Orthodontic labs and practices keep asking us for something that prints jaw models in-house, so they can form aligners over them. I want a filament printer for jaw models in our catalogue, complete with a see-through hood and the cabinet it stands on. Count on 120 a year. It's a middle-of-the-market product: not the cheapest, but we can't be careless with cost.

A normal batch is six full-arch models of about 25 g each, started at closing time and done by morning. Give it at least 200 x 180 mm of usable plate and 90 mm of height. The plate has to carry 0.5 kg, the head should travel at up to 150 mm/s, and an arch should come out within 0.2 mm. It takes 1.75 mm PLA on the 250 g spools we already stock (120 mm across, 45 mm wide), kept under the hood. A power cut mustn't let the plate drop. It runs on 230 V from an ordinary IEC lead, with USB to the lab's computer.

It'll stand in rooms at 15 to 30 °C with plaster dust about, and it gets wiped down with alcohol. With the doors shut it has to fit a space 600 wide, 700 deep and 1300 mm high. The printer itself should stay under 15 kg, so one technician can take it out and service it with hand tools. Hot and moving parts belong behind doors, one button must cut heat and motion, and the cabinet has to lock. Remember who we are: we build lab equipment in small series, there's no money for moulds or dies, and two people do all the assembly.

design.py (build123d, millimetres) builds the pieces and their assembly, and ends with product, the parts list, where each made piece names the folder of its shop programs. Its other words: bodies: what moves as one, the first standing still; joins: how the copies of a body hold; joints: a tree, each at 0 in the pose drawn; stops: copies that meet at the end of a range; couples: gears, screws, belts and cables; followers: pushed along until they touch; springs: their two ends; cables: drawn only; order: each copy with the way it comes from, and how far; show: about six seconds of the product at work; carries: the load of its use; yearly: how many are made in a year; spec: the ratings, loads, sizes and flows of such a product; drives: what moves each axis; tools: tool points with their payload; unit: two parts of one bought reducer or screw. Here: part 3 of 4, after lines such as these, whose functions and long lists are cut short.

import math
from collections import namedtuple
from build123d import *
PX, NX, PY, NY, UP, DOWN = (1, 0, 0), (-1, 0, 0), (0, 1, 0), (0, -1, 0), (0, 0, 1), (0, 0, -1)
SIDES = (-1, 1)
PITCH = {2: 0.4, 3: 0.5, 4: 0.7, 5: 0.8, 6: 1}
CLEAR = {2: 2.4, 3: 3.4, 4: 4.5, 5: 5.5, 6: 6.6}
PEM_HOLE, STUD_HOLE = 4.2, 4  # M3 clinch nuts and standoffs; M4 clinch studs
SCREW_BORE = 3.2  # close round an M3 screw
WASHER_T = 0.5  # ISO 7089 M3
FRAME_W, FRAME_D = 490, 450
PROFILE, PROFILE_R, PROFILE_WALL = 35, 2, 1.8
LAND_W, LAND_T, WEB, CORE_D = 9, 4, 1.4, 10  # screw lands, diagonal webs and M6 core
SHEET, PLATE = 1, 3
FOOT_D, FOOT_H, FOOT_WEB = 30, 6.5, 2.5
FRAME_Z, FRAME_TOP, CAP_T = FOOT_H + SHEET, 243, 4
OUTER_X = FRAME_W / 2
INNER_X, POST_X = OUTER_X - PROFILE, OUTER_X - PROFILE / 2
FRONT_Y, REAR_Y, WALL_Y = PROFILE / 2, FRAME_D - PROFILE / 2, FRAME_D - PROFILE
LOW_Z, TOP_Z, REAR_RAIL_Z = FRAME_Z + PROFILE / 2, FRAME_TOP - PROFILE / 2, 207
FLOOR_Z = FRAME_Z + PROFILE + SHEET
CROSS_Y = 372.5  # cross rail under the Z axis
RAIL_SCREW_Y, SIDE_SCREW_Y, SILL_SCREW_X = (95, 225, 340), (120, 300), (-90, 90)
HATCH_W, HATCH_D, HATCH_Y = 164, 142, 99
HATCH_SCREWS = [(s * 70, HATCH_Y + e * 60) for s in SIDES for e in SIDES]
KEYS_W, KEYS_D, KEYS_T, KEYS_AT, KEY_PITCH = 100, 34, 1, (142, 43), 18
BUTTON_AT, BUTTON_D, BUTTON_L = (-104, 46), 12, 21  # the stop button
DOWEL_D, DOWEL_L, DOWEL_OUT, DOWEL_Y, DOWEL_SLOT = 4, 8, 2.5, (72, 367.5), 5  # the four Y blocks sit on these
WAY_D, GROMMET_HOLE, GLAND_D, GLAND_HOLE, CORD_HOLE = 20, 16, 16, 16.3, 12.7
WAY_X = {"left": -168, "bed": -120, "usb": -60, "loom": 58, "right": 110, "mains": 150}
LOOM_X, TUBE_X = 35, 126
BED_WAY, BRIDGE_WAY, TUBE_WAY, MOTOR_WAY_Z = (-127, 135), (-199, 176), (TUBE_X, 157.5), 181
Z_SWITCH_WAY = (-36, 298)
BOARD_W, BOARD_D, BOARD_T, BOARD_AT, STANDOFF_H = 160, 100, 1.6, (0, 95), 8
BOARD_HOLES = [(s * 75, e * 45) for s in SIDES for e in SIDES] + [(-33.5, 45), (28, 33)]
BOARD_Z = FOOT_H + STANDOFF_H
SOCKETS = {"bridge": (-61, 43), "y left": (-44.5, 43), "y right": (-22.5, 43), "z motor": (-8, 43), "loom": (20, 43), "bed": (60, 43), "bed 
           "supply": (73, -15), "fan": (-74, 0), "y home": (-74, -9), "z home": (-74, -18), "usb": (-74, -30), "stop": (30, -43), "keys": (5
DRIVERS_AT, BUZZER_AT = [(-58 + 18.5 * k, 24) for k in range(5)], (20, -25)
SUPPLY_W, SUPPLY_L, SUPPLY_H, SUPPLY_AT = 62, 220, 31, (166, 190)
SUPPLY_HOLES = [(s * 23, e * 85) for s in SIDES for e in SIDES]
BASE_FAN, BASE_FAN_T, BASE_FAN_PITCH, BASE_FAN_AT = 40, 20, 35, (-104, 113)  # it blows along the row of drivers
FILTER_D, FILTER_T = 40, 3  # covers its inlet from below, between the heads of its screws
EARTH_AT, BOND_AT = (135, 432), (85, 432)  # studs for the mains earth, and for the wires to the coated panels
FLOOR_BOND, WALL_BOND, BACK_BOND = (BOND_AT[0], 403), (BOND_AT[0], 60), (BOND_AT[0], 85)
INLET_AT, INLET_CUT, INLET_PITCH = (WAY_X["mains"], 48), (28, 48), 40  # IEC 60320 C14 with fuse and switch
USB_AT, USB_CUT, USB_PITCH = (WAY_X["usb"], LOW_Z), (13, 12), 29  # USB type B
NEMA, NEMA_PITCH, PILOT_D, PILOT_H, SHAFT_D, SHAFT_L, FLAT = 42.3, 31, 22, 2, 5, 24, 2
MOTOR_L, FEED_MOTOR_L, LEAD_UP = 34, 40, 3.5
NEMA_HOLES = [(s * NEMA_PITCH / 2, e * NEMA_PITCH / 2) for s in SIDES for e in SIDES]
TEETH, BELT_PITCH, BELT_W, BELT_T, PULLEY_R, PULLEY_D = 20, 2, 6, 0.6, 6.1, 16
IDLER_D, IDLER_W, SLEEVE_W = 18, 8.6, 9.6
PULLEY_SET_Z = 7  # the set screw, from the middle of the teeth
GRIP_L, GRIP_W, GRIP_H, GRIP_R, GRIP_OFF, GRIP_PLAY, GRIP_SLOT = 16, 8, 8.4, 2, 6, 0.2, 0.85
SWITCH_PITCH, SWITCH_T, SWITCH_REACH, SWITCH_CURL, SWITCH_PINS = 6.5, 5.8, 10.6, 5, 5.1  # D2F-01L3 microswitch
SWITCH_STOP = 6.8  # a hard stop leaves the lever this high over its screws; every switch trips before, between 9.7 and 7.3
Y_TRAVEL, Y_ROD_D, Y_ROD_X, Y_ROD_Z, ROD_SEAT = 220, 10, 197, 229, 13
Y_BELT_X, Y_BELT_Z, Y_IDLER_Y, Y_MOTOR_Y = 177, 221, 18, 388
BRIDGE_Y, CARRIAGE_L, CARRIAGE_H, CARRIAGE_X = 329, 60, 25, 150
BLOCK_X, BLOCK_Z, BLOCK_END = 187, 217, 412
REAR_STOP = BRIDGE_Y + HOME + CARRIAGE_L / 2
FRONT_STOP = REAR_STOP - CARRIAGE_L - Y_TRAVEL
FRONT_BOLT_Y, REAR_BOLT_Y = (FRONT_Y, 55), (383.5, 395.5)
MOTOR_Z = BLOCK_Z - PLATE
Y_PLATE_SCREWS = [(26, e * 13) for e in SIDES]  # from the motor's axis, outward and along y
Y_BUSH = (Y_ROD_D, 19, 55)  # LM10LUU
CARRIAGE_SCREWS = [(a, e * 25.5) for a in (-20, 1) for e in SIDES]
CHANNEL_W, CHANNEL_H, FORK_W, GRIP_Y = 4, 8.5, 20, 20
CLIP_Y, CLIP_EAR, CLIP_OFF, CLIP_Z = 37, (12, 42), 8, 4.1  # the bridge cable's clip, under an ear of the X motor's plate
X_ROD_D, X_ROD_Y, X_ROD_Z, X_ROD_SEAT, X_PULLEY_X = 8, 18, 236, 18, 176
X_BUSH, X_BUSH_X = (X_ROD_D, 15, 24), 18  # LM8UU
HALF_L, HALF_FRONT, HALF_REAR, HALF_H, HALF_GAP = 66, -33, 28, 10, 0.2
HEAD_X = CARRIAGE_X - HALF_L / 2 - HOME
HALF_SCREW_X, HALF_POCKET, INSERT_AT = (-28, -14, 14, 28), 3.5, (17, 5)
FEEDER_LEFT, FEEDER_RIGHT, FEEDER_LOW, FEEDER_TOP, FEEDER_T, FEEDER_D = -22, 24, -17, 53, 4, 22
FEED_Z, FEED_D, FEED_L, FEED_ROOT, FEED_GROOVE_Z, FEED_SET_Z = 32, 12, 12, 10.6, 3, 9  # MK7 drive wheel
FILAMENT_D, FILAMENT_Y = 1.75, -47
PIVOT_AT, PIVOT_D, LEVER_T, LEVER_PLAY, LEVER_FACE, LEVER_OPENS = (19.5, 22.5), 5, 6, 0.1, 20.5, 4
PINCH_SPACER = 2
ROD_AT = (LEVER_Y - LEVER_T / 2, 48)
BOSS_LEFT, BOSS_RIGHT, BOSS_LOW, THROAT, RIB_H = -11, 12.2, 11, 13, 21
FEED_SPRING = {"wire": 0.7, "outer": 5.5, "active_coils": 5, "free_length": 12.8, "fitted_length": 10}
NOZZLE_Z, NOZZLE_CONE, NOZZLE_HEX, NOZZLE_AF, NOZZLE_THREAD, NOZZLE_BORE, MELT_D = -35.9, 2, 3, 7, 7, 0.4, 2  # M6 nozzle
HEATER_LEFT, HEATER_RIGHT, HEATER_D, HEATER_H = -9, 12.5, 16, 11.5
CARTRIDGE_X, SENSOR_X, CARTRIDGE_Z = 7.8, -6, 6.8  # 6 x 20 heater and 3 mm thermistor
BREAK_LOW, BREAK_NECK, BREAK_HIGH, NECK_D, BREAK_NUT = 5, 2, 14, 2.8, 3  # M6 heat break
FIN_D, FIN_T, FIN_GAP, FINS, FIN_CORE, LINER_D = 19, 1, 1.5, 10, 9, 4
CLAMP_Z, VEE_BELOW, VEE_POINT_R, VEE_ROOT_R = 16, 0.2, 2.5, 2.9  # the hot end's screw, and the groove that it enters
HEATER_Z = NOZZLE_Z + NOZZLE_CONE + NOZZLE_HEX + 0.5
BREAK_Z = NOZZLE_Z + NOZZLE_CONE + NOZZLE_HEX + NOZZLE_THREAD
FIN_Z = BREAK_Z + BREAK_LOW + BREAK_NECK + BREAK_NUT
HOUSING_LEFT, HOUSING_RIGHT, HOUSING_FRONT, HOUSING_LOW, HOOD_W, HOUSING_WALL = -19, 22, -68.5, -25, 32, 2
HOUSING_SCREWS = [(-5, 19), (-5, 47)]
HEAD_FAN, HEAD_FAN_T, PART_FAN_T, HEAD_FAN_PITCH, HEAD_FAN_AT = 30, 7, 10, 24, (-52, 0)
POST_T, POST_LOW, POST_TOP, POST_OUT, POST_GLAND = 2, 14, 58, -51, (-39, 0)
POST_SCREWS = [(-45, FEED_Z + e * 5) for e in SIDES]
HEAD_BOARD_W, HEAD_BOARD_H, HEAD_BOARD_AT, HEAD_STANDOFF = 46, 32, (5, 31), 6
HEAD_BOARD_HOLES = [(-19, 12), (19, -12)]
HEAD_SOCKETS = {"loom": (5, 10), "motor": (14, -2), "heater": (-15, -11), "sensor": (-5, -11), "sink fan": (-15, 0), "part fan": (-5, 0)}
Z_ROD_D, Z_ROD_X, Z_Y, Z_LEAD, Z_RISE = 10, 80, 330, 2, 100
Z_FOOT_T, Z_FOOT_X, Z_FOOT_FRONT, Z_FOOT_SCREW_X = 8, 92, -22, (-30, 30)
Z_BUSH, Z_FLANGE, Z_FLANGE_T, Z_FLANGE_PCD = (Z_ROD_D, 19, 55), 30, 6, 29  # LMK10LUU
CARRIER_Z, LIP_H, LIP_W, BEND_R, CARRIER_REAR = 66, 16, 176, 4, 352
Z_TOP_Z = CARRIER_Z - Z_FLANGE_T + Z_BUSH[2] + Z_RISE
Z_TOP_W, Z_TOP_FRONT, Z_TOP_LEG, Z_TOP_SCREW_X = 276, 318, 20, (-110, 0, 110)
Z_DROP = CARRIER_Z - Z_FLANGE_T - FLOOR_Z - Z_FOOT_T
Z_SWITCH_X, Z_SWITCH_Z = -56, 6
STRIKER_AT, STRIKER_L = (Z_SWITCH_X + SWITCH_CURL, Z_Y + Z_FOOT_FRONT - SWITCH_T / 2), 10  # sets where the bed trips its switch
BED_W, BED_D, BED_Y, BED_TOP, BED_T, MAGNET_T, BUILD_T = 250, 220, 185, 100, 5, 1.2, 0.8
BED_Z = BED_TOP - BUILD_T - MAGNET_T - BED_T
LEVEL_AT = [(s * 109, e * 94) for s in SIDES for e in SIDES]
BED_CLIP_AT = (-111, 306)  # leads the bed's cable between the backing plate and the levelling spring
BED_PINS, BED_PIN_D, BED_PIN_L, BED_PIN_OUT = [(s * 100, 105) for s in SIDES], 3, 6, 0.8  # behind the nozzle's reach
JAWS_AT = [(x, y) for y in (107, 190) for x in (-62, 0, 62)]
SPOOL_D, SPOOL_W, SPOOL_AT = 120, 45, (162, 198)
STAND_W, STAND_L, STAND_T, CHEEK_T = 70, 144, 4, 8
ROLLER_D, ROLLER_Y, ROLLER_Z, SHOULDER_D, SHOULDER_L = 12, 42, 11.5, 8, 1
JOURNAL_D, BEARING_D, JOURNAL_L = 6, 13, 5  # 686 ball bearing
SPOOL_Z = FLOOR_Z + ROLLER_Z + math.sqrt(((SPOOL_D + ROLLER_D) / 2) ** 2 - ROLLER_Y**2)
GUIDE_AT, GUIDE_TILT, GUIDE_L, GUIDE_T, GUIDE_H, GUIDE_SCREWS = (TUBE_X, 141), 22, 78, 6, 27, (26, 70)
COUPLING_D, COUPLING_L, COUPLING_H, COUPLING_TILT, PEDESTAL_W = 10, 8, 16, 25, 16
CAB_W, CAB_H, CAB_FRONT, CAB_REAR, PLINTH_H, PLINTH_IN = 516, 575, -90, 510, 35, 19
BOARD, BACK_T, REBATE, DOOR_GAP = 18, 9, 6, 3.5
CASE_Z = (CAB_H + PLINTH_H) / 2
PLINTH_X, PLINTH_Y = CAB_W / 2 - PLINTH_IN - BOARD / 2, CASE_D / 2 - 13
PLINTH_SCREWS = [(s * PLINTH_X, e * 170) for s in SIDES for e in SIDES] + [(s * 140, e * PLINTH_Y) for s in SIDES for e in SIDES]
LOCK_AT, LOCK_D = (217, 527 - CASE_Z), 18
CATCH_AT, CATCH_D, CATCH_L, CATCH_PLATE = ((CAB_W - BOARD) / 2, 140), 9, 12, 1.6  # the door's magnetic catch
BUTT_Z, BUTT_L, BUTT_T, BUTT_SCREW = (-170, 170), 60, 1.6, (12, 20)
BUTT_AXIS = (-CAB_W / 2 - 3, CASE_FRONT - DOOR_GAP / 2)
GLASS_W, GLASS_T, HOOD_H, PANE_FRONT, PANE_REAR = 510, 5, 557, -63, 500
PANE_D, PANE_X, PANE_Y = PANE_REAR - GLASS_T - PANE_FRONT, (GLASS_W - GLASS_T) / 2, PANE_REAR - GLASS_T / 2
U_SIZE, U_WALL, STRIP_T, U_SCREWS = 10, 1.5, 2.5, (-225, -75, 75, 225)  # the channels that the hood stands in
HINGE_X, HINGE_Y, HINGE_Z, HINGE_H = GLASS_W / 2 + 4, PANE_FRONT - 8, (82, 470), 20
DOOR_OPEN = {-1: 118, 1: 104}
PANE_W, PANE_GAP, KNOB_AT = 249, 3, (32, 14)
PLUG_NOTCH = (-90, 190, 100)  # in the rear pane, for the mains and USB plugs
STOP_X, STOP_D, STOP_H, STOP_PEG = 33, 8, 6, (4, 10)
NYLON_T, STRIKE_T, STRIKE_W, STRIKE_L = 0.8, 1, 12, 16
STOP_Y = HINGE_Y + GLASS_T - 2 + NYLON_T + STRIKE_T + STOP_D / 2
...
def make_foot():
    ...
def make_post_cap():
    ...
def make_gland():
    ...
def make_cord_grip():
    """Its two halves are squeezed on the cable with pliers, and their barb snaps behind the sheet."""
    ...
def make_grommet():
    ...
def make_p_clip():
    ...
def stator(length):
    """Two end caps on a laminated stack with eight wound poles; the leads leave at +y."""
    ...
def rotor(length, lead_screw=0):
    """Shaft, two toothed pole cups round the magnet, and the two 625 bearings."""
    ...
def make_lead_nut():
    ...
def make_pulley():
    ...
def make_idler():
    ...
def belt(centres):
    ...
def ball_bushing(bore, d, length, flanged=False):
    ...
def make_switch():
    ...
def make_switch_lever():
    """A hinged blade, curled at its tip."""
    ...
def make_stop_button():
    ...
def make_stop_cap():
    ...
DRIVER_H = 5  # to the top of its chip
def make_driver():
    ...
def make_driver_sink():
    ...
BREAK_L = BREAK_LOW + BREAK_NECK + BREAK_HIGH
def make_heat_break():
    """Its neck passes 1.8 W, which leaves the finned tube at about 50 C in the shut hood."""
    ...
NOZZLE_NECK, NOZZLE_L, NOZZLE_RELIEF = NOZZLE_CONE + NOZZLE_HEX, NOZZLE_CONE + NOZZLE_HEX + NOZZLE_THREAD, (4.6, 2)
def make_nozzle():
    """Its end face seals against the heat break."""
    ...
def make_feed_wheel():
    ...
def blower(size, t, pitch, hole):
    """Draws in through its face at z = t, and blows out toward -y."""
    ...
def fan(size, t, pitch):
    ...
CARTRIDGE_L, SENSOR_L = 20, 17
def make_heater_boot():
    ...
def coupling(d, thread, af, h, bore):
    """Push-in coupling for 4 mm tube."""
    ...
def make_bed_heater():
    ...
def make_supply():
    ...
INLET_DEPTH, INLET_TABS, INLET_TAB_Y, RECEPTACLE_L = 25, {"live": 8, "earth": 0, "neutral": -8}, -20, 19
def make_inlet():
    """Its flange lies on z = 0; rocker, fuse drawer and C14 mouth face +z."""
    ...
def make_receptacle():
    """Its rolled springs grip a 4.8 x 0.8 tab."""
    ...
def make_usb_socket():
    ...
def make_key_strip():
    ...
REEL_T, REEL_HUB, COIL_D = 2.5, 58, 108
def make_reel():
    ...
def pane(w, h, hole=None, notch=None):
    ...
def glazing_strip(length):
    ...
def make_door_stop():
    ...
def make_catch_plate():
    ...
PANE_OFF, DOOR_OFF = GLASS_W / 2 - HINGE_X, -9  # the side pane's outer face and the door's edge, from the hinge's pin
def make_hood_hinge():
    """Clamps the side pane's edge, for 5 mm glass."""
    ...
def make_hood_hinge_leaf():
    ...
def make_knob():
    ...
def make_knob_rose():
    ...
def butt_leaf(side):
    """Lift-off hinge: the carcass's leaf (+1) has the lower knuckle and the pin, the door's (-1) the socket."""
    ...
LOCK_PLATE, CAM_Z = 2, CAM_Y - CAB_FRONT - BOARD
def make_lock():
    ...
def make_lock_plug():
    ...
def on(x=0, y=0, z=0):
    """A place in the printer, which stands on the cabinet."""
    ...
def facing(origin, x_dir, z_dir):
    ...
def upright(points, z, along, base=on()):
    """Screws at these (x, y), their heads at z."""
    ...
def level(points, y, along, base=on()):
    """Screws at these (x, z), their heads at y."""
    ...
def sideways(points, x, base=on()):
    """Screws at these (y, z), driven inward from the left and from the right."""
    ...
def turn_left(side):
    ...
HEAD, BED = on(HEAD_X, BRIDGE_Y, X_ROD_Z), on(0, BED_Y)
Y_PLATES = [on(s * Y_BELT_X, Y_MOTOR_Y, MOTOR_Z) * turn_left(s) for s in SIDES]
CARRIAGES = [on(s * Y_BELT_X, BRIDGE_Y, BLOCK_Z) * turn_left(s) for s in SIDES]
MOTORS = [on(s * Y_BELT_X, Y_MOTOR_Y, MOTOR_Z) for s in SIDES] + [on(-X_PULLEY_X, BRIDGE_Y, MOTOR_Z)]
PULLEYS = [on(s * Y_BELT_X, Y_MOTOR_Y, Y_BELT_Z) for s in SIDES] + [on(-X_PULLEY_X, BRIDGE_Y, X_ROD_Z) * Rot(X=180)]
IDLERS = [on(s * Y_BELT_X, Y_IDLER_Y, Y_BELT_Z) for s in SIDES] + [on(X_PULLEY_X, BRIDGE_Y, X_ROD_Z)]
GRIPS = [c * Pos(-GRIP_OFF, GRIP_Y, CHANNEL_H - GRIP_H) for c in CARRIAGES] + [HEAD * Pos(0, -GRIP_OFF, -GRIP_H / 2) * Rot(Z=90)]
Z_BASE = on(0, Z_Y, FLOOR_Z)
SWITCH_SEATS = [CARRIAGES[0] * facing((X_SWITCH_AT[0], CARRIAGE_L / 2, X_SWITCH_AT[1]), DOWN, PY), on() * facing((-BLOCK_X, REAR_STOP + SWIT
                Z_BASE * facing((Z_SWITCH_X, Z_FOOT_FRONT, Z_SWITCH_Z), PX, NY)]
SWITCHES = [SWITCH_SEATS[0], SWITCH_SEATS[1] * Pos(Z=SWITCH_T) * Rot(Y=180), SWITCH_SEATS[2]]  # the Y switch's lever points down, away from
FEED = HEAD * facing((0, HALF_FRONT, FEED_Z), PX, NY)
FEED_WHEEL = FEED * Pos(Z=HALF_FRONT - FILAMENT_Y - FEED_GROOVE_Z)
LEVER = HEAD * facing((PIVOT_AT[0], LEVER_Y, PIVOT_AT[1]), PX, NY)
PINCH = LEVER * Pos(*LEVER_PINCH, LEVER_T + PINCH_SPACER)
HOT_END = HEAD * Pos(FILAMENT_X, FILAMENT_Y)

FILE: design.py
HEATER = HOT_END * Pos(Z=HEATER_Z)
HEAD_BOARD = HEAD * facing((FEEDER_LEFT - HEAD_STANDOFF, *HEAD_BOARD_AT), NY, NX)
GLANDS = [on(LOOM_X, REAR_Y, FRAME_TOP + SHEET), HEAD * Pos(*POST_GLAND, POST_TOP)]
WALL_FACE, BACK_FACE = WALL_Y - SHEET, FRAME_D + SHEET
EARTHS = [*upright([EARTH_AT, BOND_AT], FOOT_H, DOWN), *upright([FLOOR_BOND], FLOOR_Z, UP), *level([WALL_BOND], WALL_FACE, NY), *level([BACK_BOND], BACK_FACE, PY)]
PLATE_SCREWS = [p for plate in Y_PLATES for p in upright(Y_PLATE_SCREWS, 0, UP, plate)] + [p for c in CARRIAGES for p in upright(CARRIAGE_SCREWS, -PLATE, UP, c)]
GUIDE = on() * facing((GUIDE_AT[0], WALL_FACE, GUIDE_AT[1]), PX, NY)
INLET = on() * facing((INLET_AT[0], BACK_FACE, INLET_AT[1]), NX, PY)
DRIVERS = [on(*p, BOARD_Z + BOARD_T) for p in shifted(DRIVERS_AT, BOARD_AT)]
ROLLERS = [on(SPOOL_AT[0] - ROLLER_L / 2, SPOOL_AT[1] + e * ROLLER_Y, FLOOR_Z + ROLLER_Z) * Rot(Y=90) for e in SIDES]
JOURNALS = [p * Pos(Z=z) for p in ROLLERS for z in (-SHOULDER_L - JOURNAL_L, ROLLER_L + SHOULDER_L)]
SPOOL = on(*SPOOL_AT, SPOOL_Z) * Rot(Y=90)
BRIDGE_CLIP = (-POST_X, RAIL_SCREW_Y[1], FRAME_TOP - PROFILE)
CLIPS = [on(*BRIDGE_CLIP) * Rot(Y=180), on(*BED_CLIP_AT, CARRIER_Z + PLATE), CARRIAGES[0] * Pos(0, CLIP_Y, -PLATE) * Rot(Y=180)]
HOOD_HINGES = [on(s * HINGE_X, HINGE_Y, z) * Rot(Y=180 * (s < 0)) for s in SIDES for z in HINGE_Z]
HOOD_LEAVES = [h * Rot(Z=DOOR_OPEN[s]) for h, s in zip(HOOD_HINGES, (-1, -1, 1, 1))]
HOOD_DOORS = [on(s * HINGE_X, HINGE_Y, PANE_GAP) * Rot(Z=s * DOOR_OPEN[s]) * Pos(s * (DOOR_OFF - PANE_W / 2), GLASS_T / 2 - 2) for s in SIDES]
KNOBS = [door * facing((s * (KNOB_AT[0] - PANE_W / 2), -GLASS_T / 2 - NYLON_T, KNOB_AT[1]), PX, NY) for door, s in zip(HOOD_DOORS, SIDES)]
BUTTS = [Pos(*BUTT_AXIS, CASE_Z + z) for z in BUTT_Z]
LOCK = facing((LOCK_AT[0], CAB_FRONT + BOARD, CASE_Z + LOCK_AT[1]), NX, PY)
CATCH = aim((CATCH_AT[0], CAB_FRONT + BOARD + CATCH_PLATE, CASE_Z + CATCH_AT[1]), NY)
PANE_Z, PANE_H, ROSE_Z = U_WALL + STRIP_T, HOOD_H - GLASS_T - U_WALL - STRIP_T, -GLASS_T - 2 * NYLON_T - STRIKE_T
SIDE_PANES, REAR_PANE = [on() * p for p in U_PLACES[:2]], on() * U_PLACES[2]
CLAMP_TIP_R = VEE_POINT_R + VEE_BELOW + 3 / 8
FILAMENT_L = FEEDER_TOP + 2 - NOZZLE_Z - 1.4

if __name__ == "__main__":
    m3x6, m3x8, m3x10, m3_sunk, grub = screw("ISO7380", 3, 6), screw("ISO7380", 3, 8), screw("ISO7380", 3, 10), screw("ISO10642", 3, 6), screw("ISO4026", 3, 4)
    m3_nut, m4_nut, clinch, short_grub = nut(3, 5.5, 2.4), nut(4, 7, 3.2), stepped(3, (PEM_HOLE, -0.9, 0), (6.3, 0, 1.5)), screw("ISO4026", 3, 3)
    front_post, low_rail, top_rail, side_panel = make_front_post(), make_low_rail(), make_top_rail(), make_side_panel()
    frame_screw, block_bolt, foot, foot_screw, cap = screw("ISO4762", 6, 16), screw("ISO4762", 5, 12), make_foot(), screw("ISO7380", 6, 12), make_post_cap()
    motor, motor_rotor, pulley, idler, sleeve = stator(MOTOR_L), rotor(MOTOR_L), make_pulley(), make_idler(), stepped(3.05, (6, -SLEEVE_W / 2, SLEEVE_W / 2))
    y_plate, y_carriage, grip, half, y_belt = make_y_motor_plate(), make_y_carriage(), make_belt_grip(), make_carriage_half(), belt(Y_MOTOR_Y - Y_IDLER_Y)
    x_rod, y_rod, z_rod, x_bush, y_bush, z_bush = make_x_rod(), make_y_rod(), make_z_rod(), ball_bushing(*X_BUSH), ball_bushing(*Y_BUSH), ball_bushing(*Z_BUSH, True)
    switch, switch_lever, m2x10, tapping, thin_tapping = make_switch(), make_switch_lever(), screw("ISO7045", 2, 10), screw("TAPPING", 2.9, 13), screw("TAPPING", 2.2, 16)
    m3x12, m3x16, cap_m3x8, cap_m3x12, cap_m3x18 = screw("ISO7380", 3, 12), screw("ISO7380", 3, 16), screw("ISO4762", 3, 8), screw("ISO4762", 3, 12), screw("ISO4762", 3, 18)
    m3_lock_nut, backing, washer = nut(3, 5.5, 2.4, 1.6), make_backing_plate(), stepped(3.2, (7, 0, WASHER_T))
    earth_stud, earth_washer = stepped(0, (4, 0, 12)), stepped(4.3, (8, 0, 0.8))
    m4x10, cap_m4x10, cap_m4x16, level_stud = screw("ISO7380", 4, 10), screw("ISO4762", 4, 10), screw("ISO4762", 4, 16), stepped(0, (4, 0, 40))
    standoff, head_standoff, insert = stepped(3, (PEM_HOLE, 0, STANDOFF_H)), stepped(3, (PEM_HOLE, 0, HEAD_STANDOFF)), stepped(3, (4, -4, 0))
    grommet, driver, driver_sink, receptacle, rail_dowel, bed_pin = make_grommet(), make_driver(), make_driver_sink(), make_receptacle(), dowel(DOWEL_D, DOWEL_L), dowel(BED_PIN_D, BED_PIN_L)
    m3x20, m3x25, channel_screw = screw("ISO7380", 3, 20), screw("ISO7380", 3, 25), screw("WOOD", 2.5, 12)
    inner_ring, outer_ring = stepped(JOURNAL_D, (8.2, 0, JOURNAL_L)), stepped(8.7, (BEARING_D, 0, JOURNAL_L))
    side_channel, side_strip, strike = make_side_channel(), glazing_strip(PANE_D), make_door_strike()
    gland, gland_nut, clip, bed_spring, level_knob = make_gland(), nut(GLAND_D, 19, 3), make_p_clip(), make_bed_spring(), stepped(4, (8, 0, 5.2), (16, 5.2, 9.2))
    jaw, roller, bush = make_jaw_model(), make_spool_roller(), stepped(WAY_D - 2, (WAY_D, -PROFILE, 0), (WAY_D + 3, 0, 1.2))
    wood_screw, plinth_screw, plinth_front, plinth_side = screw("WOOD", 3, 16), screw("WOOD", 4, 40), make_plinth_front(), make_plinth_side()
    side_pane, door_pane, hood_hinge, hood_leaf = pane(PANE_D, PANE_H), pane(PANE_W, HOOD_H - 2 * PANE_GAP, KNOB_AT), make_hood_hinge(), make_hood_hinge_leaf()
    knob, nylon, door_stop, pin_leaf, socket_leaf = make_knob(), stepped(4.3, (9, 0, NYLON_T)), make_door_stop(), butt_leaf(1), butt_leaf(-1)
    assembly = Compound(children=[
        on(z=FOOT_H) * make_bottom_plate(),  # Bottom plate-1
        *[on(s * POST_X, FRONT_Y) * turn_left(s) * front_post for s in SIDES],  # Front post
        on(-POST_X, REAR_Y) * make_left_rear_post(),  # Left rear post-1
        on(POST_X, REAR_Y) * make_right_rear_post(),  # Right rear post-1
        on(0, FRONT_Y, LOW_Z) * make_sill(),  # Sill-1
        on(0, CROSS_Y, LOW_Z) * make_cross_rail(),  # Cross rail-1
        on(0, REAR_Y, REAR_RAIL_Z) * make_rear_rail(),  # Rear rail-1
        *[on(s * POST_X, 0, LOW_Z) * Rot(Y=180 * (s < 0)) * low_rail for s in SIDES],  # Low rail
        *[on(s * POST_X, 0, TOP_Z) * Rot(Y=180 * (s < 0)) * top_rail for s in SIDES],  # Top rail
        *[p * rail_dowel for p in sideways([(y, TOP_Z) for y in DOWEL_Y], INNER_X - DOWEL_OUT)],  # Block dowel
        *[p * frame_screw for p in sideways([(FRONT_Y, LOW_Z), (CROSS_Y, LOW_Z), (REAR_Y, REAR_RAIL_Z)], INNER_X + LAND_T)],  # Frame screw
        *[p * frame_screw for p in level([(s * POST_X, z) for z in (LOW_Z, TOP_Z) for s in SIDES], WALL_Y + LAND_T, NY)],  # Frame screw
        *[on(*p) * foot for p in POSTS],  # Foot
        *[p * foot_screw for p in upright(POSTS, FOOT_H - FOOT_WEB, UP)],  # Foot screw
        *[on(*p, FRAME_TOP) * cap for p in POSTS],  # Post cap
        on(z=FLOOR_Z - SHEET) * make_floor(),  # Floor-1
        on(0, HATCH_Y, FLOOR_Z) * make_hatch(),  # Hatch-1
        on() * facing((0, WALL_Y, 0), PX, NY) * make_rear_wall(),  # Rear wall-1
        on() * facing((0, BACK_FACE, 0), PX, NY) * make_back_panel(),  # Back panel-1
        *[on() * facing((x, 0, 0), PY, PX) * side_panel for x in (-OUTER_X - SHEET, OUTER_X)],  # Side panel
        on(z=FRAME_TOP) * make_deck(),  # Deck-1
        *[p * m3x6 for p in upright(BOTTOM_SCREWS, FOOT_H, UP) + upright(RAIL_SCREWS, FLOOR_Z, DOWN) + upright(HATCH_SCREWS, FLOOR_Z + SHEET, DOWN)],  # Panel screw
        *[p * m3x6 for p in level(WALL_SCREWS, WALL_FACE, PY) + level(WALL_SCREWS, BACK_FACE, NY)],  # Panel screw

        *[p * m3x6 for p in sideways(SIDE_SCREWS, OUTER_X + SHEET) + upright(RAIL_SCREWS, FRAME_TOP + SHEET, DOWN)],  # Panel screw
        *[p * clinch for p in upright(HATCH_SCREWS + STAND_SCREWS, FLOOR_Z - SHEET, UP) + level(GUIDE_HOLES, WALL_Y, NY)],  # Clinch nut
        *[p * grommet for p in level(WALL_WAYS, WALL_Y, PY) + [on(*Z_SWITCH_WAY, FLOOR_Z - SHEET), on(TUBE_X, REAR_Y, FRAME_TOP)]],  # Grommet
        *[p * bush for p in level([(x, LOW_Z) for x in WAY_X.values()], CROSS_Y + PROFILE / 2, NY) + upright([(LOOM_X, REAR_Y), (TUBE_X, REAR_Y)], REAR_RAIL_Z + PROFILE / 2, DOWN)],  # Cable bush
        *[p * gland for p in GLANDS],  # Gland
        *[p * Pos(Z=-t - 3) * Rot(Z=30) * gland_nut for p, t in zip(GLANDS, (SHEET, POST_T))],  # Gland nut
        on() * aim((BED_WAY[0], WALL_FACE, BED_WAY[1]), PY) * make_cord_grip(),  # Cord grip-1
        *[p * clip for p in CLIPS],  # Cable clip
        *[p * Pos(Z=1.6) * m3x6 for p in CLIPS],  # Clip screw

        on(*SUPPLY_AT, FRAME_Z) * make_supply(),  # Supply-1
        *[p * m3x6 for p in upright(shifted(SUPPLY_HOLES, SUPPLY_AT), FOOT_H, UP)],  # Supply screw
        on(*BOARD_AT, BOARD_Z) * make_controller(),  # Controller-1
        *[p * driver for p in DRIVERS],  # Stepper driver
        *[p * Pos(Z=DRIVER_H) * driver_sink for p in DRIVERS],  # Driver heat sink
        *[on(*p, FOOT_H) * standoff for p in shifted(BOARD_HOLES, BOARD_AT)],  # Standoff
        *[p * m3x6 for p in upright(shifted(BOARD_HOLES, BOARD_AT), BOARD_Z + BOARD_T, DOWN) + upright(HEAD_BOARD_HOLES, BOARD_T, DOWN, HEAD_BOARD)],  # Board screw
        on() * facing((*BASE_FAN_AT, FRAME_Z + BASE_FAN_T), NY, DOWN) * blower(BASE_FAN, BASE_FAN_T, BASE_FAN_PITCH, SCREW_BORE),  # Base fan-1
        *[p * m3x25 for p in upright(BASE_FAN_SCREWS, FOOT_H, UP)],  # Base fan screw
        *[on(*p, FRAME_Z + BASE_FAN_T) * m3_nut for p in BASE_FAN_SCREWS],  # Base fan nut
        on(*BASE_FAN_AT, FOOT_H - FILTER_T) * stepped(0, (FILTER_D, 0, FILTER_T)),  # Fan filter-1
        *[p * earth_stud for p in EARTHS],  # Earth stud
        *[p * Pos(Z=SHEET) * earth_washer for p in EARTHS],  # Earth washer
        *[p * Pos(Z=SHEET + 0.8) * m4_nut for p in EARTHS],  # Earth nut
        INLET * make_inlet(),  # Mains inlet-1
        *[INLET * Pos(x, INLET_TAB_Y, -INLET_DEPTH) * receptacle for x in INLET_TABS.values()],  # Receptacle
        *[p * m3x10 for p in level(INLET_SCREWS, BACK_FACE + 3, NY)],  # Inlet screw
        *[p * m3_nut for p in level(INLET_SCREWS, FRAME_D, PY)],  # Inlet nut
        on() * facing((USB_AT[0], FRAME_D, USB_AT[1]), NX, PY) * make_usb_socket(),  # USB socket-1
        *[p * m3x6 for p in level(USB_SCREWS, BACK_FACE, NY)],  # USB screw
        on(*KEYS_AT, FLOOR_Z) * make_key_strip(),  # Key strip-1
        on(*BUTTON_AT, FLOOR_Z) * make_stop_button(),  # Stop button-1
        on(*BUTTON_AT, FLOOR_Z) * make_stop_cap(),  # Stop cap-1
        on(*BUTTON_AT, FLOOR_Z - SHEET - 2) * nut(BUTTON_D, 14, 2),  # Stop nut-1
        *[p * switch for p in SWITCHES],  # Home switch
        *[p * switch_lever for p in SWITCHES],  # Switch lever
        *[p * Pos(e * SWITCH_PITCH / 2, 0, SWITCH_T) * m2x10 for p in SWITCH_SEATS for e in SIDES],  # Switch screw

        on(-Y_ROD_X, FRONT_STOP, Y_ROD_Z) * make_left_front_block(),  # Left front block-1
        on(Y_ROD_X, FRONT_STOP, Y_ROD_Z) * make_right_front_block(),  # Right front block-1
        on(-Y_ROD_X, REAR_STOP, Y_ROD_Z) * make_left_rear_block(),  # Left rear block-1
        on(Y_ROD_X, REAR_STOP, Y_ROD_Z) * make_right_rear_block(),  # Right rear block-1
        *[p * block_bolt for p in sideways([(y, TOP_Z) for y in FRONT_BOLT_Y + REAR_BOLT_Y], INNER_X + LAND_T)],  # Block bolt
        *[on(s * Y_ROD_X, FRONT_STOP - ROD_SEAT, Y_ROD_Z) * Rot(X=-90) * y_rod for s in SIDES],  # Y rod
        *[on(s * Y_ROD_X, y, Y_ROD_Z + Y_ROD_D / 2 + 4) * grub for y in (FRONT_STOP - 8, REAR_STOP + 8) for s in SIDES],  # Y rod screw
        *[p * y_plate for p in Y_PLATES],  # Y motor plate
        *[p * washer for p in PLATE_SCREWS],  # Plate washer
        *[p * Pos(Z=WASHER_T) * cap_m3x8 for p in PLATE_SCREWS],  # Plate screw
        *[p * Rot(Z=turn) * motor for p, turn in zip(MOTORS, (0, 0, 180))],  # Motor
        *[p * motor_rotor for p in MOTORS],  # Motor rotor
        *[p * m3_sunk for m in MOTORS for p in upright(NEMA_HOLES, PLATE, DOWN, m)],  # Motor screw
        *[p * pulley for p in PULLEYS],  # Pulley
        *[p * aim((FLAT + 4, 0, PULLEY_SET_Z), NX) * grub for p in PULLEYS],  # Pulley screw
        *[p * idler for p in IDLERS],  # Idler
        *[p * sleeve for p in IDLERS],  # Idler bearing
        *[p * aim((0, 0, -SLEEVE_W / 2), UP) * m3x16 for p in IDLERS[:2]],  # Y idler screw
        *[on(s * Y_BELT_X, (Y_IDLER_Y + Y_MOTOR_Y) / 2, Y_BELT_Z) * Rot(Z=90) * y_belt for s in SIDES],  # Y belt
        *[p * grip for p in GRIPS],  # Belt grip

        *[p * y_carriage for p in CARRIAGES],  # Y carriage
        *[p * Pos(BUSH_AT[0], -Y_BUSH[2] / 2, BUSH_AT[1]) * Rot(X=-90) * y_bush for p in CARRIAGES],  # Y bushing
        *[p * Pos(BUSH_AT[0], 0, BUSH_AT[1] + Y_BUSH[1] / 2 + 3) * short_grub for p in CARRIAGES],  # Y bushing screw
        *[p * aim((-GRIP_OFF - GRIP_W / 2 - 4, GRIP_Y, CHANNEL_H / 2), PX) * grub for p in CARRIAGES],  # Grip screw
        CARRIAGES[0] * Pos(Z=-PLATE) * make_x_motor_plate(),  # X motor plate-1
        CARRIAGES[1] * Pos(Z=-PLATE) * make_x_idler_plate(),  # X idler plate-1
        on(X_PULLEY_X, BRIDGE_Y, BLOCK_Z) * make_idler_spacer(),  # Idler spacer-1
        IDLERS[2] * Pos(Z=SLEEVE_W / 2) * screw("ISO7380", 3, 30),  # X idler screw-1
        on(X_PULLEY_X, BRIDGE_Y, MOTOR_Z - 2.4) * m3_nut,  # X idler nut-1
        *[on(-X_ROD_L / 2, BRIDGE_Y + e * X_ROD_Y, X_ROD_Z) * Rot(Y=90) * x_rod for e in SIDES],  # X rod
        *[c * aim((X_SET_AT[0], e * (X_ROD_Y + X_ROD_D / 2 + 4), X_SET_AT[1]), (0, -e, 0)) * grub for c in CARRIAGES for e in SIDES],  # X rod screw
        on(0, BRIDGE_Y, X_ROD_Z) * belt(2 * X_PULLEY_X),  # X belt-1

        *[HEAD * Rot(Y=turn) * half for turn in (180, 0)],  # Carriage half
        *[HEAD * Pos(s * X_BUSH_X - X_BUSH[2] / 2, e * X_ROD_Y) * Rot(Y=90) * x_bush for s in SIDES for e in SIDES],  # X bushing
        *[p * cap_m3x18 for p in upright([(x, 0) for x in HALF_SCREW_X], HALF_H - HALF_POCKET, DOWN, HEAD)],  # Carriage screw
        *[p * m3_lock_nut for p in upright([(x, 0) for x in HALF_SCREW_X], HALF_POCKET - HALF_H, UP, HEAD)],  # Carriage nut
        *[p * insert for p in level([(s * INSERT_AT[0], e * INSERT_AT[1]) for e in SIDES for s in SIDES], HALF_FRONT, PY, HEAD)],  # Insert
        HEAD * make_feeder_body(),  # Feeder body-1
        *[p * m3x6 for p in level(FEEDER_SCREWS, FEEDER_FACE + RECESS, PY, HEAD)],  # Feeder screw
        FEED * stator(FEED_MOTOR_L),  # Feed motor-1
        FEED * rotor(FEED_MOTOR_L),  # Feed rotor-1
        FEED_WHEEL * make_feed_wheel(),  # Feed wheel-1
        FEED_WHEEL * aim((FLAT + 3, 0, FEED_SET_Z), NX) * short_grub,  # Feed wheel screw-1
        LEVER * make_idler_lever(),  # Idler lever-1
        LEVER * Pos(Z=-LEVER_PLAY) * make_pivot_bush(),  # Pivot bush-1
        LEVER * Pos(Z=BUSH_L + BUSH_HEAD - LEVER_PLAY) * m3x12,  # Pivot screw-1
        PINCH * stepped(3.1, (5, -PINCH_SPACER, 0)),  # Pinch spacer-1
        PINCH * stepped(3, (5.2, 0, 4)),  # Pinch inner ring-1
        PINCH * stepped(5.75, (10, 0, 4)),  # Pinch outer ring-1
        PINCH * Pos(Z=4) * screw("ISO4762", 3, 10),  # Pinch screw-1
        HEAD * aim((BOSS_RIGHT - 7 + 30, *ROD_AT), NX) * stepped(0, (3, -30, 0)),  # Tension rod-1
        HEAD * aim((LEVER_FACE, *ROD_AT), NX) * make_feeder_spring(),  # Feeder spring-1
        HEAD * aim((LEVER_FACE + FEED_SPRING["fitted_length"], *ROD_AT), NX) * stepped(3, (6, 0, 3.9), (12, 3.9, 6.9)),  # Thumb nut-1
        HOT_END * Pos(Z=FEEDER_TOP) * coupling(5, 4.5, 9, 12, MELT_D),  # Inlet coupling-1
        HOT_END * Pos(Z=FIN_Z) * make_finned_tube(),  # Finned tube-1
        HOT_END * aim((0, -CLAMP_TIP_R - 4, CLAMP_Z), PY) * screw("ISO4027", 3, 4),  # Hot end screw-1
        HOT_END * Pos(Z=FIN_Z) * stepped(MELT_D, (LINER_D, BREAK_HIGH - BREAK_NUT, LINER_TOP)),  # Liner-1
        HOT_END * Pos(Z=FIN_Z - BREAK_NUT) * nut(6, 10, BREAK_NUT),  # Throat nut-1
        HOT_END * Pos(Z=BREAK_Z) * make_heat_break(),  # Heat break-1
        HEATER * make_heater_block(),  # Heater block-1
        HOT_END * Pos(Z=NOZZLE_Z) * make_nozzle(),  # Nozzle-1
        HEATER * aim((CARTRIDGE_X, -HEATER_D / 2, CARTRIDGE_Z), NY) * stepped(0, (6, 0, CARTRIDGE_L)),  # Heater cartridge-1
        HEATER * aim((SENSOR_X, -HEATER_D / 2 + 2, CARTRIDGE_Z), NY) * stepped(0, (3, 0, SENSOR_L)),  # Thermistor-1
        *[HEATER * aim((x, 0, CARTRIDGE_Z - d / 2 - 3), UP) * short_grub for x, d in ((CARTRIDGE_X, 6), (SENSOR_X, 3))],  # Heater screw
        HEATER * make_heater_boot(),  # Heater boot-1
        HOT_END * Pos(Z=NOZZLE_Z + 1.4) * stepped(0, (FILAMENT_D, 0, FILAMENT_L)),  # Filament-1
        HEAD * make_head_housing(),  # Head housing-1
        *[p * m3x20 for p in level(HOUSING_SCREWS, HOUSING_FRONT, PY, HEAD)],  # Housing screw
        HEAD * aim((HOUSING_RIGHT, *HEAD_FAN_AT), NX) * fan(HEAD_FAN, HEAD_FAN_T, HEAD_FAN_PITCH),  # Head fan-1
        *[HEAD * aim((HOUSING_RIGHT + HEAD_FAN_T, *p), NX) * tapping for p in HEAD_FAN_SCREWS],  # Head fan screw
        HEAD * facing((HOUSING_LEFT, *HEAD_FAN_AT), NY, NX) * blower(HEAD_FAN, PART_FAN_T, HEAD_FAN_PITCH, CLEAR[2]),  # Part fan-1
        *[HEAD * aim((HOUSING_LEFT - PART_FAN_T, *p), PX) * thin_tapping for p in PART_FAN_SCREWS],  # Part fan screw
        HEAD * make_cable_post(),  # Cable post-1
        *[HEAD * aim((FEEDER_LEFT - POST_T, *p), PX) * m3x8 for p in POST_SCREWS],  # Cable post screw
        *[HEAD * aim((FEEDER_LEFT, *p), PX) * head_standoff for p in HEAD_STANDOFFS],  # Head standoff
        HEAD_BOARD * make_head_board(),  # Head board-1

        Z_BASE * make_z_foot(),  # Z foot-1
        *[p * cap_m4x16 for p in upright([(x, CROSS_Y) for x in Z_FOOT_SCREW_X], FLOOR_Z + Z_FOOT_T, DOWN)],  # Z foot screw
        Z_BASE * Rot(Z=180) * motor,  # Z motor-1
        Z_BASE * rotor(MOTOR_L, Z_ROD_L + 2),  # Lead screw-1
        on(0, Z_Y, CARRIER_Z) * make_lead_nut(),  # Lead nut-1
        *[p * cap_m3x12 for p in upright(NEMA_HOLES, Z_FOOT_T, DOWN, Z_BASE)],  # Z motor screw
        *[Z_BASE * Pos(s * Z_ROD_X) * z_rod for s in SIDES],  # Z rod
        *[p * grub for p in sideways([(0, Z_FOOT_T / 2)], Z_ROD_X + Z_ROD_D / 2 + 4, Z_BASE)],  # Z rod screw
        on(0, Z_Y, Z_TOP_Z) * make_z_top(),  # Z top-1
        *[p * m4x10 for p in upright([(s * Z_ROD_X, Z_Y) for s in SIDES], Z_TOP_Z + PLATE, DOWN) + level([(x, REAR_RAIL_Z) for x in Z_TOP_SCREW_X], WALL_FACE - PLATE, PY)],  # Z top screw
        BED * Pos(Z=CARRIER_Z) * make_bed_carrier(),  # Bed carrier-1
        *[on(s * Z_ROD_X, Z_Y, CARRIER_Z - Z_FLANGE_T) * z_bush for s in SIDES],  # Z bushing
        *[p * cap_m4x10 for p in upright(FLANGE_SCREWS, CARRIER_Z - Z_FLANGE_T + 4.1, UP, BED)],  # Flange screw
        *[on(s * Z_ROD_X, Z_Y, CARRIER_Z + PLATE) * backing for s in SIDES],  # Backing plate
        on(*STRIKER_AT, FLOOR_Z + Z_SWITCH_Z + SWITCH_STOP + Z_DROP + STRIKER_L) * screw("ISO4026", 3, STRIKER_L),  # Striker-1
        on(*STRIKER_AT, CARRIER_Z + PLATE) * m3_nut,  # Striker nut-1
        *[p * m3x6 for p in upright(shifted(NUT_HOLES, (0, Z_Y)), CARRIER_Z + PLATE, DOWN)],  # Lead nut screw
        BED * Pos(Z=BED_Z) * make_bed_plate(),  # Bed plate-1
        *[BED * Pos(*p, BED_TOP + BED_PIN_OUT - BED_PIN_L) * bed_pin for p in BED_PINS],  # Bed pin
        BED * Pos(Z=BED_Z) * make_bed_heater(),  # Bed heater-1
        BED * Pos(Z=BED_Z + BED_T) * bed_layer(MAGNET_T),  # Magnetic foil-1
        BED * Pos(Z=BED_TOP - BUILD_T) * make_build_sheet(),  # Build sheet-1
        *[p * level_stud for p in upright(LEVEL_AT, BED_Z + BED_T, UP, BED)],  # Levelling stud
        *[BED * Pos(*p, CARRIER_Z + PLATE) * bed_spring for p in LEVEL_AT],  # Bed spring
        *[p * level_knob for p in upright(LEVEL_AT, CARRIER_Z, UP, BED)],  # Levelling knob
        *[on(*p, BED_TOP) * jaw for p in JAWS_AT],  # Jaw model

        on(*SPOOL_AT, FLOOR_Z) * make_spool_stand(),  # Spool stand-1
        *[p * m3x8 for p in upright(STAND_SCREWS, FLOOR_Z + STAND_T, DOWN)],  # Stand screw
        *[p * roller for p in ROLLERS],  # Spool roller
        *[p * inner_ring for p in JOURNALS],  # Roller inner ring
        *[p * outer_ring for p in JOURNALS],  # Roller outer ring
        SPOOL * make_reel(),  # Reel-1
        SPOOL * stepped(REEL_HUB, (COIL_D, REEL_T - SPOOL_W / 2, SPOOL_W / 2 - REEL_T)),  # Filament coil-1
        GUIDE * make_guide_arm(),  # Guide arm-1
        *[p * m3x10 for p in level(GUIDE_HOLES, WALL_FACE - GUIDE_T, PY)],  # Guide screw
        GUIDE * GUIDE_SEAT * coupling(COUPLING_D, COUPLING_L, 15, COUPLING_H, 4.1),  # Guide coupling-1

        Pos(0, CASE_Y, PLINTH_H) * make_cabinet_bottom(),  # Cabinet bottom-1
        Pos(0, CASE_Y, CAB_H) * Rot(Y=180) * make_cabinet_top(),  # Cabinet top-1
        facing((-CAB_W / 2, CASE_Y, CASE_Z), PY, PX) * make_hinge_side(),  # Hinge side-1
        facing((CAB_W / 2, CASE_Y, CASE_Z), PY, NX) * make_lock_side(),  # Lock side-1
        facing((0, CAB_REAR, CASE_Z), PX, NY) * make_cabinet_back(),  # Cabinet back-1
        facing((0, CAB_FRONT, CASE_Z), NX, PY) * make_cabinet_door(),  # Cabinet door-1
        *[Pos(0, CASE_Y + e * PLINTH_Y) * plinth_front for e in SIDES],  # Plinth front
        *[Pos(s * PLINTH_X, CASE_Y) * Rot(Z=90) * plinth_side for s in SIDES],  # Plinth side
        *[p * plinth_screw for p in upright(PLINTH_SCREWS, PLINTH_H + BOARD, DOWN, Pos(0, CASE_Y))],  # Plinth screw
        *[p * pin_leaf for p in BUTTS],  # Pin leaf
        *[p * socket_leaf for p in BUTTS],  # Socket leaf
        *[p * aim((BUTT_SCREW[0], s * (DOOR_GAP / 2 - BUTT_T), e * BUTT_SCREW[1]), (0, s, 0)) * wood_screw for s in (1, -1) for p in BUTTS for e in SIDES],  # Wood screw
        *[LOCK * Pos(x - LOCK_AT[0], 0, LOCK_PLATE) * wood_screw for x, y in LOCK_SCREWS],  # Wood screw
        CATCH * wood_screw,  # Catch screw-1
        CATCH * make_catch_plate(),  # Catch plate-1
        CATCH * stepped(0, (CATCH_D + 3, 0, DOOR_GAP - CATCH_PLATE), (CATCH_D - 0.1, 0, DOOR_GAP - CATCH_PLATE + CATCH_L)),  # Magnetic catch-1
        LOCK * make_lock(),  # Lock-1
        LOCK * make_lock_plug(),  # Lock plug-1
        *[p * side_channel for p in SIDE_PANES],  # Side channel
        REAR_PANE * make_rear_channel(),  # Rear channel-1
        *[p * channel_screw for p in upright(U_SCREWS_AT, U_WALL, DOWN)],  # Channel screw
        *[p * Pos(Z=U_WALL) * side_strip for p in SIDE_PANES],  # Side strip
        REAR_PANE * Pos(Z=U_WALL) * glazing_strip(U_REAR_L),  # Rear strip-1
        *[p * Pos(Z=PANE_Z) * side_pane for p in SIDE_PANES],  # Side pane
        REAR_PANE * Pos(Z=PANE_Z) * pane(GLASS_W, PANE_H, notch=PLUG_NOTCH),  # Rear pane-1
        on(0, PANE_REAR, HOOD_H - GLASS_T / 2) * Rot(X=90) * pane(GLASS_W, PANE_D + GLASS_T),  # Top pane-1
        *[p * turn_left(s) * door_pane for p, s in zip(HOOD_DOORS, SIDES)],  # Door pane
        *[p * hood_hinge for p in HOOD_HINGES],  # Hood hinge
        *[p * hood_leaf for p in HOOD_LEAVES],  # Hood hinge leaf

        *[p * knob for p in KNOBS],  # Knob
        *[p * Pos(Z=z) * nylon for z in (-NYLON_T, ROSE_Z + STRIKE_T) for p in KNOBS],  # Knob washer
        *[p * Pos(Z=ROSE_Z) * strike for p in KNOBS],  # Door strike
        *[p * aim((0, 0, ROSE_Z), UP) * make_knob_rose() for p in KNOBS],  # Knob rose
        *[on(s * STOP_X, STOP_Y) * door_stop for s in SIDES],  # Door stop
    ])


# ---------------------------------------------------------------- product

def copies(piece, *numbers):
    return [f"{piece}-{k}" for k in numbers]


def run(piece, last, first=1):
    return copies(piece, *range(first, last + 1))


def one(*pieces):
    return [f"{piece}-1" for piece in pieces]


def spot(place, x=0, y=0, z=0):
    return [round(v, 3) for v in (place * Pos(x, y, z)).position]


def put(names, way, travel):
    return {"put": names, "from": list(way), "travel": travel}


def group(name, steps, way, travel):
    return [{"group": name, "steps": steps}, put(["@" + name], way, travel)]


def first(*names):
    return {"put": list(names)}


def made(name, material, finish, **more):
    return {name: {"folder": name.lower().replace(" ", "_"), "material": material, "finish": finish, **more}}


def thread(d, pitch, start, end, male=False):
    return {"male": male, "d": d, "pitch": pitch, "from": list(start), "to": list(end)}


def unit(bought, finish, material, grams, **more):
    return {"bought": bought, "finish": finish, "material": material, "grams": grams, **more}


def hinge(name, parent, place, axis=UP, **more):
    return {"name": name, "type": "hinge", "on": parent, "moves": name, "at": spot(place), "axis": list(axis), **more}


def route(body, r, *corners):
    """A cable's way through these corners, each rounded to r, on one body."""
    points = [Vector(c) + Vector(0, 0, CAB_H) for c in corners]
    ways = [(b - a).normalized() for a, b in zip(points, points[1:])]
    out = [(points[0], ways[0])]
    for p, a, b in zip(points[1:], ways, ways[1:]):
        back = r * math.tan(math.radians(a.get_angle(b)) / 2)
        out += [(p - a * back, a), (p + b * back, b)]
    out.append((points[-1], ways[-1]))
    out = [o for o, before in zip(out, [None, *out]) if not before or (o[0] - before[0]).length > 1]
    return [[body, [round(v, 2) for v in p], [round(v, 3) for v in way]] for p, way in out]


def cable(d, finish, *routes):
    return {"d": d, "finish": finish, "through": [point for r in routes for point in r]}


def in_head(x, y, z):
    return (HEAD_X + x, BRIDGE_Y + y, X_ROD_Z + z)


PLUG_Z, HEAD_PLUG_X = BOARD_Z + BOARD_T + 9, FEEDER_LEFT - HEAD_STANDOFF - BOARD_T - 7


def socket(name, x=0, y=0, z=0):
    return (BOARD_AT[0] + SOCKETS[name][0] + x, BOARD_AT[1] + SOCKETS[name][1] + y, PLUG_Z + z)


def head_socket(name, y=0, z=0):
    return in_head(HEAD_PLUG_X, HEAD_BOARD_AT[0] - HEAD_SOCKETS[name][0] + y, HEAD_BOARD_AT[1] + HEAD_SOCKETS[name][1] + z)


def to_controller(name, way, x=0, z=0, y=REAR_Y):
    """From the foot of the duct through the cross rail to a socket on the controller's rear edge."""
    return [(WAY_X[way] + x, y, LOW_Z + z), (WAY_X[way] + x, 290, LOW_Z + z), socket(name, y=50), socket(name)]


def to_left_edge(name, way, x=0, z=0, y=REAR_Y):
    return [(WAY_X[way] + x, y, LOW_Z + z), (WAY_X[way] + x, 290, LOW_Z + z), socket(name, -64, 70), socket(name, -64), socket(name)]


PROFILE_ALLOY, SHEET_ALLOY, BAR_ALLOY, SHAFT_STEEL = "aluminium 6063-T6", "aluminium 5052-H32", "aluminium 6061-T6", "hardened shaft steel"
WHITE, CREAM, SLATE, BLACK, GREY, IVORY, DARK_NICKEL = "#f4f4f2 paint", "#efe8da paint", "#4a4d4c paint", "#1c1c1e paint", "#3c3d40 plastic", "#e6cfa2 plastic", "#786d62 steel"
MOTOR, Z_MOTOR = "NEMA 17 stepper motor 42 x 34, 1.8 deg, 1.2 A, 0.26 N m", "NEMA 17 stepper motor 42 x 34, 1.2 A, 0.26 N m, with integral Tr8x2 lead screw and brass nut"
FEED_MOTOR, IDLER, SWITCH = "NEMA 17 stepper motor 42 x 40, 1.8 deg, 1.2 A, 0.4 N m", "GT2 idler 20 teeth on ball bearings, bore 3", "microswitch D2F-01L3 with simulated roller lever, 30 V 0.1 A"
SPOOL_NAME, GLASS_HINGE, CAM_LOCK = "spool of PLA filament 1.75 mm, 250 g", "clamp hinge for 5 mm glass, glass to glass", "furniture cam lock 18 mm"
DRIVER, STOP_BUTTON = "A4988 stepper driver module with 9 x 9 x 7 heat sink, 35 V 2 A", "latching stop button 12 mm, normally closed, 30 V 2 A"
MOTOR_THREADS = [thread(3, PITCH[3], (*p, 0), (*p, -4.5)) for p in NEMA_HOLES]
STANDARD = {
    "ISO7380 M3x6": ["Panel screw", "Clip screw", "Supply screw", "Board screw", "USB screw", "Feeder screw", "Lead nut screw"],
    "ISO7380 M3x8": ["Cable post screw", "Stand screw"], "ISO7380 M3x10": ["Inlet screw", "Guide screw"], "ISO7380 M3x12": ["Pivot screw"],
    "ISO7380 M3x16": ["Y idler screw"], "ISO7380 M3x20": ["Housing screw"], "ISO7380 M3x25": ["Base fan screw"], "ISO7380 M3x30": ["X idler screw"], "ISO7380 M4x10": ["Z top screw"],
    "ISO4762 M5x12": ["Block bolt"], "ISO7380 M6x12": ["Foot screw"], "ISO4762 M6x16": ["Frame screw"],
    "ISO4762 M3x8": ["Plate screw"], "ISO4762 M3x10": ["Pinch screw"], "ISO4762 M3x12": ["Z motor screw"], "ISO4762 M3x18": ["Carriage screw"],
    "ISO4762 M4x10": ["Flange screw"], "ISO4762 M4x16": ["Z foot screw"], "ISO10642 M3x6": ["Motor screw"], "STUD M4x40": ["Levelling stud"],
    "ISO4026 M3x4": ["Y rod screw", "X rod screw", "Z rod screw", "Pulley screw", "Grip screw"], "ISO4026 M3x3": ["Y bushing screw", "Feed wheel screw", "Heater screw"], "ISO4026 M3x10": ["Striker"],
    "ISO7045 M2x10": ["Switch screw"], "TAPPING 2.9x13": ["Head fan screw"], "TAPPING 2.2x16": ["Part fan screw"], "ROD M3x30": ["Tension rod"],
    "WOOD 2.5x12": ["Channel screw"], "WOOD 3x16": ["Wood screw", "Catch screw"], "WOOD 4x40": ["Plinth screw"], "ISO2338 4x8": ["Block dowel"], "ISO2338 3x6": ["Bed pin"],
    "ISO4032 M3": ["Base fan nut", "Inlet nut", "X idler nut", "Striker nut"], "ISO4032 M4": ["Earth nut"], "ISO4035 M6": ["Throat nut"],
    "ISO10511 M3": ["Carriage nut"],
    "DIN466 M3": ["Thumb nut"], "DIN466 M4": ["Levelling knob"], "NYLON M4": ["Knob washer"], "ISO7089 M3": ["Plate washer"],
    "CLINCH M3": ["Clinch nut"], "STANDOFF M3x8": ["Standoff"], "STANDOFF M3x6": ["Head standoff"], "STUD M4x12": ["Earth stud"], "INSERT M3x4": ["Insert"],
    "BEARING 623": ["Pinch inner ring", "Pinch outer ring"], "BEARING 686": ["Roller inner ring", "Roller outer ring"]}
PIECES = {name: {"bought": size, **({"finish": "stainless steel"} if size.startswith("ISO7380") else {})} for size, names in STANDARD.items() for name in names}
for material, finish, names in (
        (PROFILE_ALLOY, "aluminium", ["Front post", "Left rear post", "Right rear post", "Sill", "Cross rail", "Rear rail", "Low rail", "Top rail", "Side channel", "Rear channel"]),
        (SHEET_ALLOY, WHITE, ["Floor", "Rear wall", "Back panel", "Side panel", "Deck", "Z top"]),
        (SHEET_ALLOY, CREAM, ["Bed carrier"]), (SHEET_ALLOY, SLATE, ["Hatch"]), ("structural steel S355", SLATE, ["Cable post"]),
        (SHEET_ALLOY, "aluminium", ["Bottom plate", "Y motor plate", "X motor plate", "X idler plate"]),
        (BAR_ALLOY, "aluminium", ["Left front block", "Right front block", "Left rear block", "Right rear block", "Idler spacer", "Idler lever", "Heater block", "Z foot", "Backing plate", "Bed plate"]),
        (BAR_ALLOY, "black anodised aluminium", ["Y carriage", "Feeder body"]), (SHAFT_STEEL, "#77726b steel", ["X rod", "Y rod", "Z rod"]),
        ("PETG", "black plastic", ["Carriage half", "Spool stand", "Belt grip"]), ("PETG", "#6a6c70 plastic", ["Guide arm"]), ("ASA", GREY, ["Head housing"]),
        ("acetal (POM)", "black plastic", ["Spool roller"]), ("brass C360", "brass", ["Pivot bush"]), ("stainless steel 430", "stainless steel", ["Door strike"]),
        ("spring steel", "#a3232b paint", ["Bed spring"]), ("stainless steel 304", "stainless steel", ["Feeder spring"]), ("spring steel", BLACK, ["Build sheet"]),
        ("FR4", "green plastic", ["Controller", "Head board"]),
        ("MDF", CREAM, ["Cabinet bottom", "Cabinet top", "Hinge side", "Lock side", "Cabinet back", "Cabinet door", "Plinth front", "Plinth side"])):
    for name in names:
        PIECES |= made(name, material, finish)
PIECES |= {
    **made("Finned tube", BAR_ALLOY, "aluminium", threads=[thread(6, 1, (0, 0, 0), (0, 0, TUBE_THREAD))]),
    **made("Heater block", BAR_ALLOY, "aluminium", threads=[thread(6, 1, (0, 0, 0), (0, 0, HEATER_H))]),
    "Heat break": unit("heat break M6 x 21 for 1.75 mm filament, titanium, with polished bore", "steel", "titanium grade 5", 2,
                       threads=[thread(6, 1, (0, 0, 0), (0, 0, BREAK_LOW), True), thread(6, 1, (0, 0, BREAK_L - BREAK_HIGH), (0, 0, BREAK_L), True)]),
    "Nozzle": unit("nozzle M6, 0.4 mm, for 1.75 mm filament", "brass", "brass", 2, threads=[thread(6, 1, (0, 0, NOZZLE_NECK + NOZZLE_RELIEF[1]), (0, 0, NOZZLE_L), True)]),
    "Feed wheel": unit("MK7 drive wheel 12 x 12, bore 5, with toothed groove", "blackened steel", "hardened steel", 8, threads=[thread(3, PITCH[3], (FEED_D / 2, 0, FEED_SET_Z), (FLAT, 0, FEED_SET_Z))]),
    "Hot end screw": unit("set screw with cone point, ISO 4027 M3 x 4", "blackened steel", "hardened steel", 0.13, threads=[thread(3, PITCH[3], (0, 0, 0), (0, 0, -4), True)]),
    "Jaw model": unit("study model of a jaw in PLA, the printer's work", IVORY, "PLA", 25, prop=True),
    "Foot": unit("rubber foot 30 x 6.5 with steel washer", "black rubber", "rubber", 6),
    "Post cap": unit("end cap for 35 x 35 profile, with ribbed peg", "black plastic", "PA6", 5),
    "Grommet": unit("split cable grommet for a 16 mm hole in 1 mm sheet", "light grey rubber", "rubber", 0.4),
    "Cable bush": unit("cable bush with collar for a 20 mm hole, 35 long", "black plastic", "PA6", 2.6),
    "Earth washer": unit("toothed lock washer DIN 6798 A 4.3", "zinc steel", "spring steel", 0.3),  # the wires' ring lugs lie on it
    "Gland": unit("cable gland M16x1.5 for 5 to 10 mm", "#55575a plastic", "PA6", 6, threads=[thread(GLAND_D, 1.5, (0, 0, 0), (0, 0, -8), True)]),
    "Cord grip": unit("strain relief bush for 6 mm cable, 12.7 mm hole", "white plastic", "PA6", 1.2),
    "Gland nut": unit("gland lock nut M16x1.5", "nickel", "brass", 3, threads=[thread(GLAND_D, 1.5, (0, 0, 0), (0, 0, 3))]),
    "Cable clip": unit("P-clip for 6 mm cable", "white plastic", "PA6", 0.5),
    "Supply": unit("enclosed power supply 230 V to 24 V 14.6 A 350 W, fanless, 220 x 62 x 31", "aluminium", "aluminium", 680, threads=[thread(3, PITCH[3], (*p, 0), (*p, 6)) for p in SUPPLY_HOLES]),
    "Mains inlet": unit("IEC C14 mains inlet 250 V with T2.5 A fuse and two-pole switch", "black plastic", "PA6", 30),
    "Receptacle": unit("fully insulated crimp receptacle 4.8 x 0.8, straight, 250 V 10 A", "blue plastic", "PA6", 0.8),
    "Stop button": unit(STOP_BUTTON, "nickel", "brass", 7, threads=[thread(BUTTON_D, 0.75, (0, 0, 0), (0, 0, -11), True)]), "Stop cap": unit(STOP_BUTTON, "#b3332b plastic", "PA6", 0.8),
    "Stop nut": unit("panel nut M12x0.75", "nickel", "brass", 1, threads=[thread(BUTTON_D, 0.75, (0, 0, 0), (0, 0, 2))]),
    "Stepper driver": unit(DRIVER, "green plastic", "FR4", 1.5), "Driver heat sink": unit(DRIVER, "aluminium", "aluminium", 0.9),
    "USB socket": unit("USB type B panel socket with lead", "black plastic", "PVC", 14, threads=[thread(3, PITCH[3], (s * USB_PITCH / 2, 0, 0), (s * USB_PITCH / 2, 0, -7)) for s in SIDES]),
    "Key strip": unit("self-adhesive membrane keypad, five keys, with status light", "#3a3636 plastic", "PET", 5),
    "Fan filter": unit("polyester filter disc 40 x 3, with self-adhesive rim", "white plastic", "PET", 0.5),
    "Base fan": unit("blower fan 40 x 20, 24 V 2.4 W", "black plastic", "PBT", 21), "Head fan": unit("fan 30 x 7, 24 V 1.2 W", "black plastic", "PBT", 7),
    "Part fan": unit("blower fan 30 x 10, 24 V 1.2 W", "black plastic", "PBT", 8),
    "Home switch": unit(SWITCH, "black plastic", "PBT", 0.5), "Switch lever": unit(SWITCH, "stainless steel", "stainless spring steel 301", 0.1),
    "Motor": unit(MOTOR, "black paint", "steel", 165, threads=MOTOR_THREADS), "Motor rotor": unit(MOTOR, "steel", "steel", 60),
    "Feed motor": unit(FEED_MOTOR, "black paint", "steel", 200, threads=MOTOR_THREADS), "Feed rotor": unit(FEED_MOTOR, "steel", "steel", 80),
    "Z motor": unit(Z_MOTOR, "black paint", "steel", 165, threads=MOTOR_THREADS), "Lead screw": unit(Z_MOTOR, "#6f665c steel", "stainless steel", 115),
    "Lead nut": unit(Z_MOTOR, "brass", "brass", 13, threads=[thread(3, PITCH[3], (*p, 0), (*p, -3.5)) for p in NUT_HOLES]),
    "Pulley": unit("GT2 timing pulley 20 teeth, bore 5", "aluminium", "aluminium", 5, threads=[thread(3, PITCH[3], (PULLEY_D / 2, 0, PULLEY_SET_Z), (FLAT, 0, PULLEY_SET_Z))]),
    "Idler": unit(IDLER, "black anodised aluminium", "aluminium", 4), "Idler bearing": unit(IDLER, "steel", "steel", 2),
    "Y belt": unit("GT2 timing belt 6 mm, endless, 780 long, glass cord", "black rubber", "rubber", 7), "X belt": unit("GT2 timing belt 6 mm, endless, 744 long, glass cord", "black rubber", "rubber", 7),
    "X bushing": unit("linear ball bushing LM8UU", "steel", "steel", 14), "Y bushing": unit("linear ball bushing LM10LUU", "steel", "steel", 60),
    "Z bushing": unit("flanged linear ball bushing LMK10LUU", "steel", "steel", 72), "Pinch spacer": unit("spacer ring 3 x 5 x 2", "steel", "steel", 0.2),
    "Inlet coupling": unit("push-in coupling for 4 mm tube, M5", "nickel", "brass", 4, threads=[thread(5, PITCH[5], (0, 0, 0), (0, 0, -4.5), True)]),
    "Guide coupling": unit("press-in coupling for 4 mm tube, barbed shank 10 mm", "brass", "brass", 16),
    "Liner": unit("PTFE tube 4 x 2", "white plastic", "PTFE", 0.6), "Heater boot": unit("silicone boot for the heater block", "black rubber", "silicone", 2),
